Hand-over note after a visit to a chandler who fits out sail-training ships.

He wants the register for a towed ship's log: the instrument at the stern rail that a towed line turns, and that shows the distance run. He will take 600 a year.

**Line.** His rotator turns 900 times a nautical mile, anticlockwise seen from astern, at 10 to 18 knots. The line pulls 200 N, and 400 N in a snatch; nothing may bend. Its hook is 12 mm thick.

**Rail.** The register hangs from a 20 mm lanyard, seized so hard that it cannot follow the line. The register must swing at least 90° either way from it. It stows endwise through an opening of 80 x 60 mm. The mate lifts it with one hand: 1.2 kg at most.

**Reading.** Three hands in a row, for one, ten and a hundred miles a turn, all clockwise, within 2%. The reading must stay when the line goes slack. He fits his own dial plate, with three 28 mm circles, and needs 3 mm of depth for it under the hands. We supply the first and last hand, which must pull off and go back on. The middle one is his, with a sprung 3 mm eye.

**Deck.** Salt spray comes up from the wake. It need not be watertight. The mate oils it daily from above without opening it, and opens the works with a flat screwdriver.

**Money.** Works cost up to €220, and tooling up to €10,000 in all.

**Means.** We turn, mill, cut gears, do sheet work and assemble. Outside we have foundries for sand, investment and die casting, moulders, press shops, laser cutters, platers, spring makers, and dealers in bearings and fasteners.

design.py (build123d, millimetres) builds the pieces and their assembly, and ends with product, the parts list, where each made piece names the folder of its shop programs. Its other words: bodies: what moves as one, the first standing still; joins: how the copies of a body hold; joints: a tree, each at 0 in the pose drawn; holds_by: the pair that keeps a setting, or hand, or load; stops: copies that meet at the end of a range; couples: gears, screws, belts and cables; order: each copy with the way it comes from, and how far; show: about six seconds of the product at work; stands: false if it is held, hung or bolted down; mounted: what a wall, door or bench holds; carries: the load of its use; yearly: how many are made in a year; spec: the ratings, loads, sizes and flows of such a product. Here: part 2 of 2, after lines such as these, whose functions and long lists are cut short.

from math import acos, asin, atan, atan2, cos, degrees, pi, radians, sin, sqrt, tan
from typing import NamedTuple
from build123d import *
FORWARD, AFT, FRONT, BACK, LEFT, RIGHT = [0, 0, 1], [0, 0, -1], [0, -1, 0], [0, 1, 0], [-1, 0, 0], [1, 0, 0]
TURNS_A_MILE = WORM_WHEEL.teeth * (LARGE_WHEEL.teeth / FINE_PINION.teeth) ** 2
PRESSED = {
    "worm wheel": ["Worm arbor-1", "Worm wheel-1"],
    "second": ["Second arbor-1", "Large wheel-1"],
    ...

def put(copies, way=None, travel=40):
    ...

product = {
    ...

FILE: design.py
    "order": [
        *({"group": name, "steps": [put(arbor), put(driven, BACK if name in ("worm wheel", "tens", "hundreds") else FRONT)]} for name, (arbor, driven) in PRESSED.items()),
        {"group": "lower plate", "steps": [put("Lower plate-1"), put("Idler stud-1", BACK), put("@tens", FRONT), put("@low idler", FRONT), put("Clip-1", LEFT)]},
        {"group": "top plate", "steps": [put("Top plate-1"), put("Idler stud-2", FRONT), put("@high idler", BACK), put("Clip-2", LEFT)]},
        {"group": "spindle", "steps": [put("Spindle-1"), put("Drive pin-1", FORWARD)]},
        {"group": "tail", "steps": [
            put("Cap-1"), put("Housing-1", FORWARD, 60), put("Spindle bush-1", FORWARD, 70), put("Thrust race-1, Thrust washer-1", FORWARD, 50), put("@spindle", FORWARD, 100),
            put("Sleeve-1", AFT), put("Rivet-1", FRONT), put("Tow eye-1", AFT), put("Eye pin-1", FRONT)]},
        put("Frame-1"), put("Worm bush-1", AFT), put("Dowel-1, Dowel-2, Steady pin-1, Steady pin-2", FRONT), put("@lower plate", FRONT), put("Screw-1, Screw-2", FRONT),
        {"put": ["Worm shaft-1"], "path": [[0, 0, 32], [0, -30, 0]]}, put("Dog-1", AFT),  # an anvil in the trough backs the worm while the dog is pressed on
        put("@worm wheel", FRONT), put("@hundreds", FRONT), put("@miles", FRONT), put("@second", FRONT),
        put("@top plate", FRONT), put("Screw-3, Screw-4, Screw-5", FRONT), put("Hand-1, Hand-2", FRONT),
        put("@tail", AFT), put("Short screw-1", LEFT), put("Short screw-2", RIGHT),
        put("Bail-1", FRONT), put("Pivot screw-1", LEFT), put("Pivot screw-2", RIGHT),
    ],
    "show": [
        {"move": {"swing": 20}, "seconds": 0.7},
        {"move": {"swing": 0}, "seconds": 0.7},
        {"move": {"spindle": -4 * 360}, "seconds": 1.6, "steady": True},
        {"move": {"spindle": -TURNS_A_MILE * 360}, "seconds": 3, "steady": True},
    ],
    "carries": [{"on": ["Tow eye-1"], "newtons": 400}],  # a snatch of the line, twice its steady drag
    "stands": False,
    "mounted": ["Bail-1"],  # slung by a rope through the ring; in use it lies along the tow line
    "spec": {"size": [75, 52, 373], "grams": 1200},
}
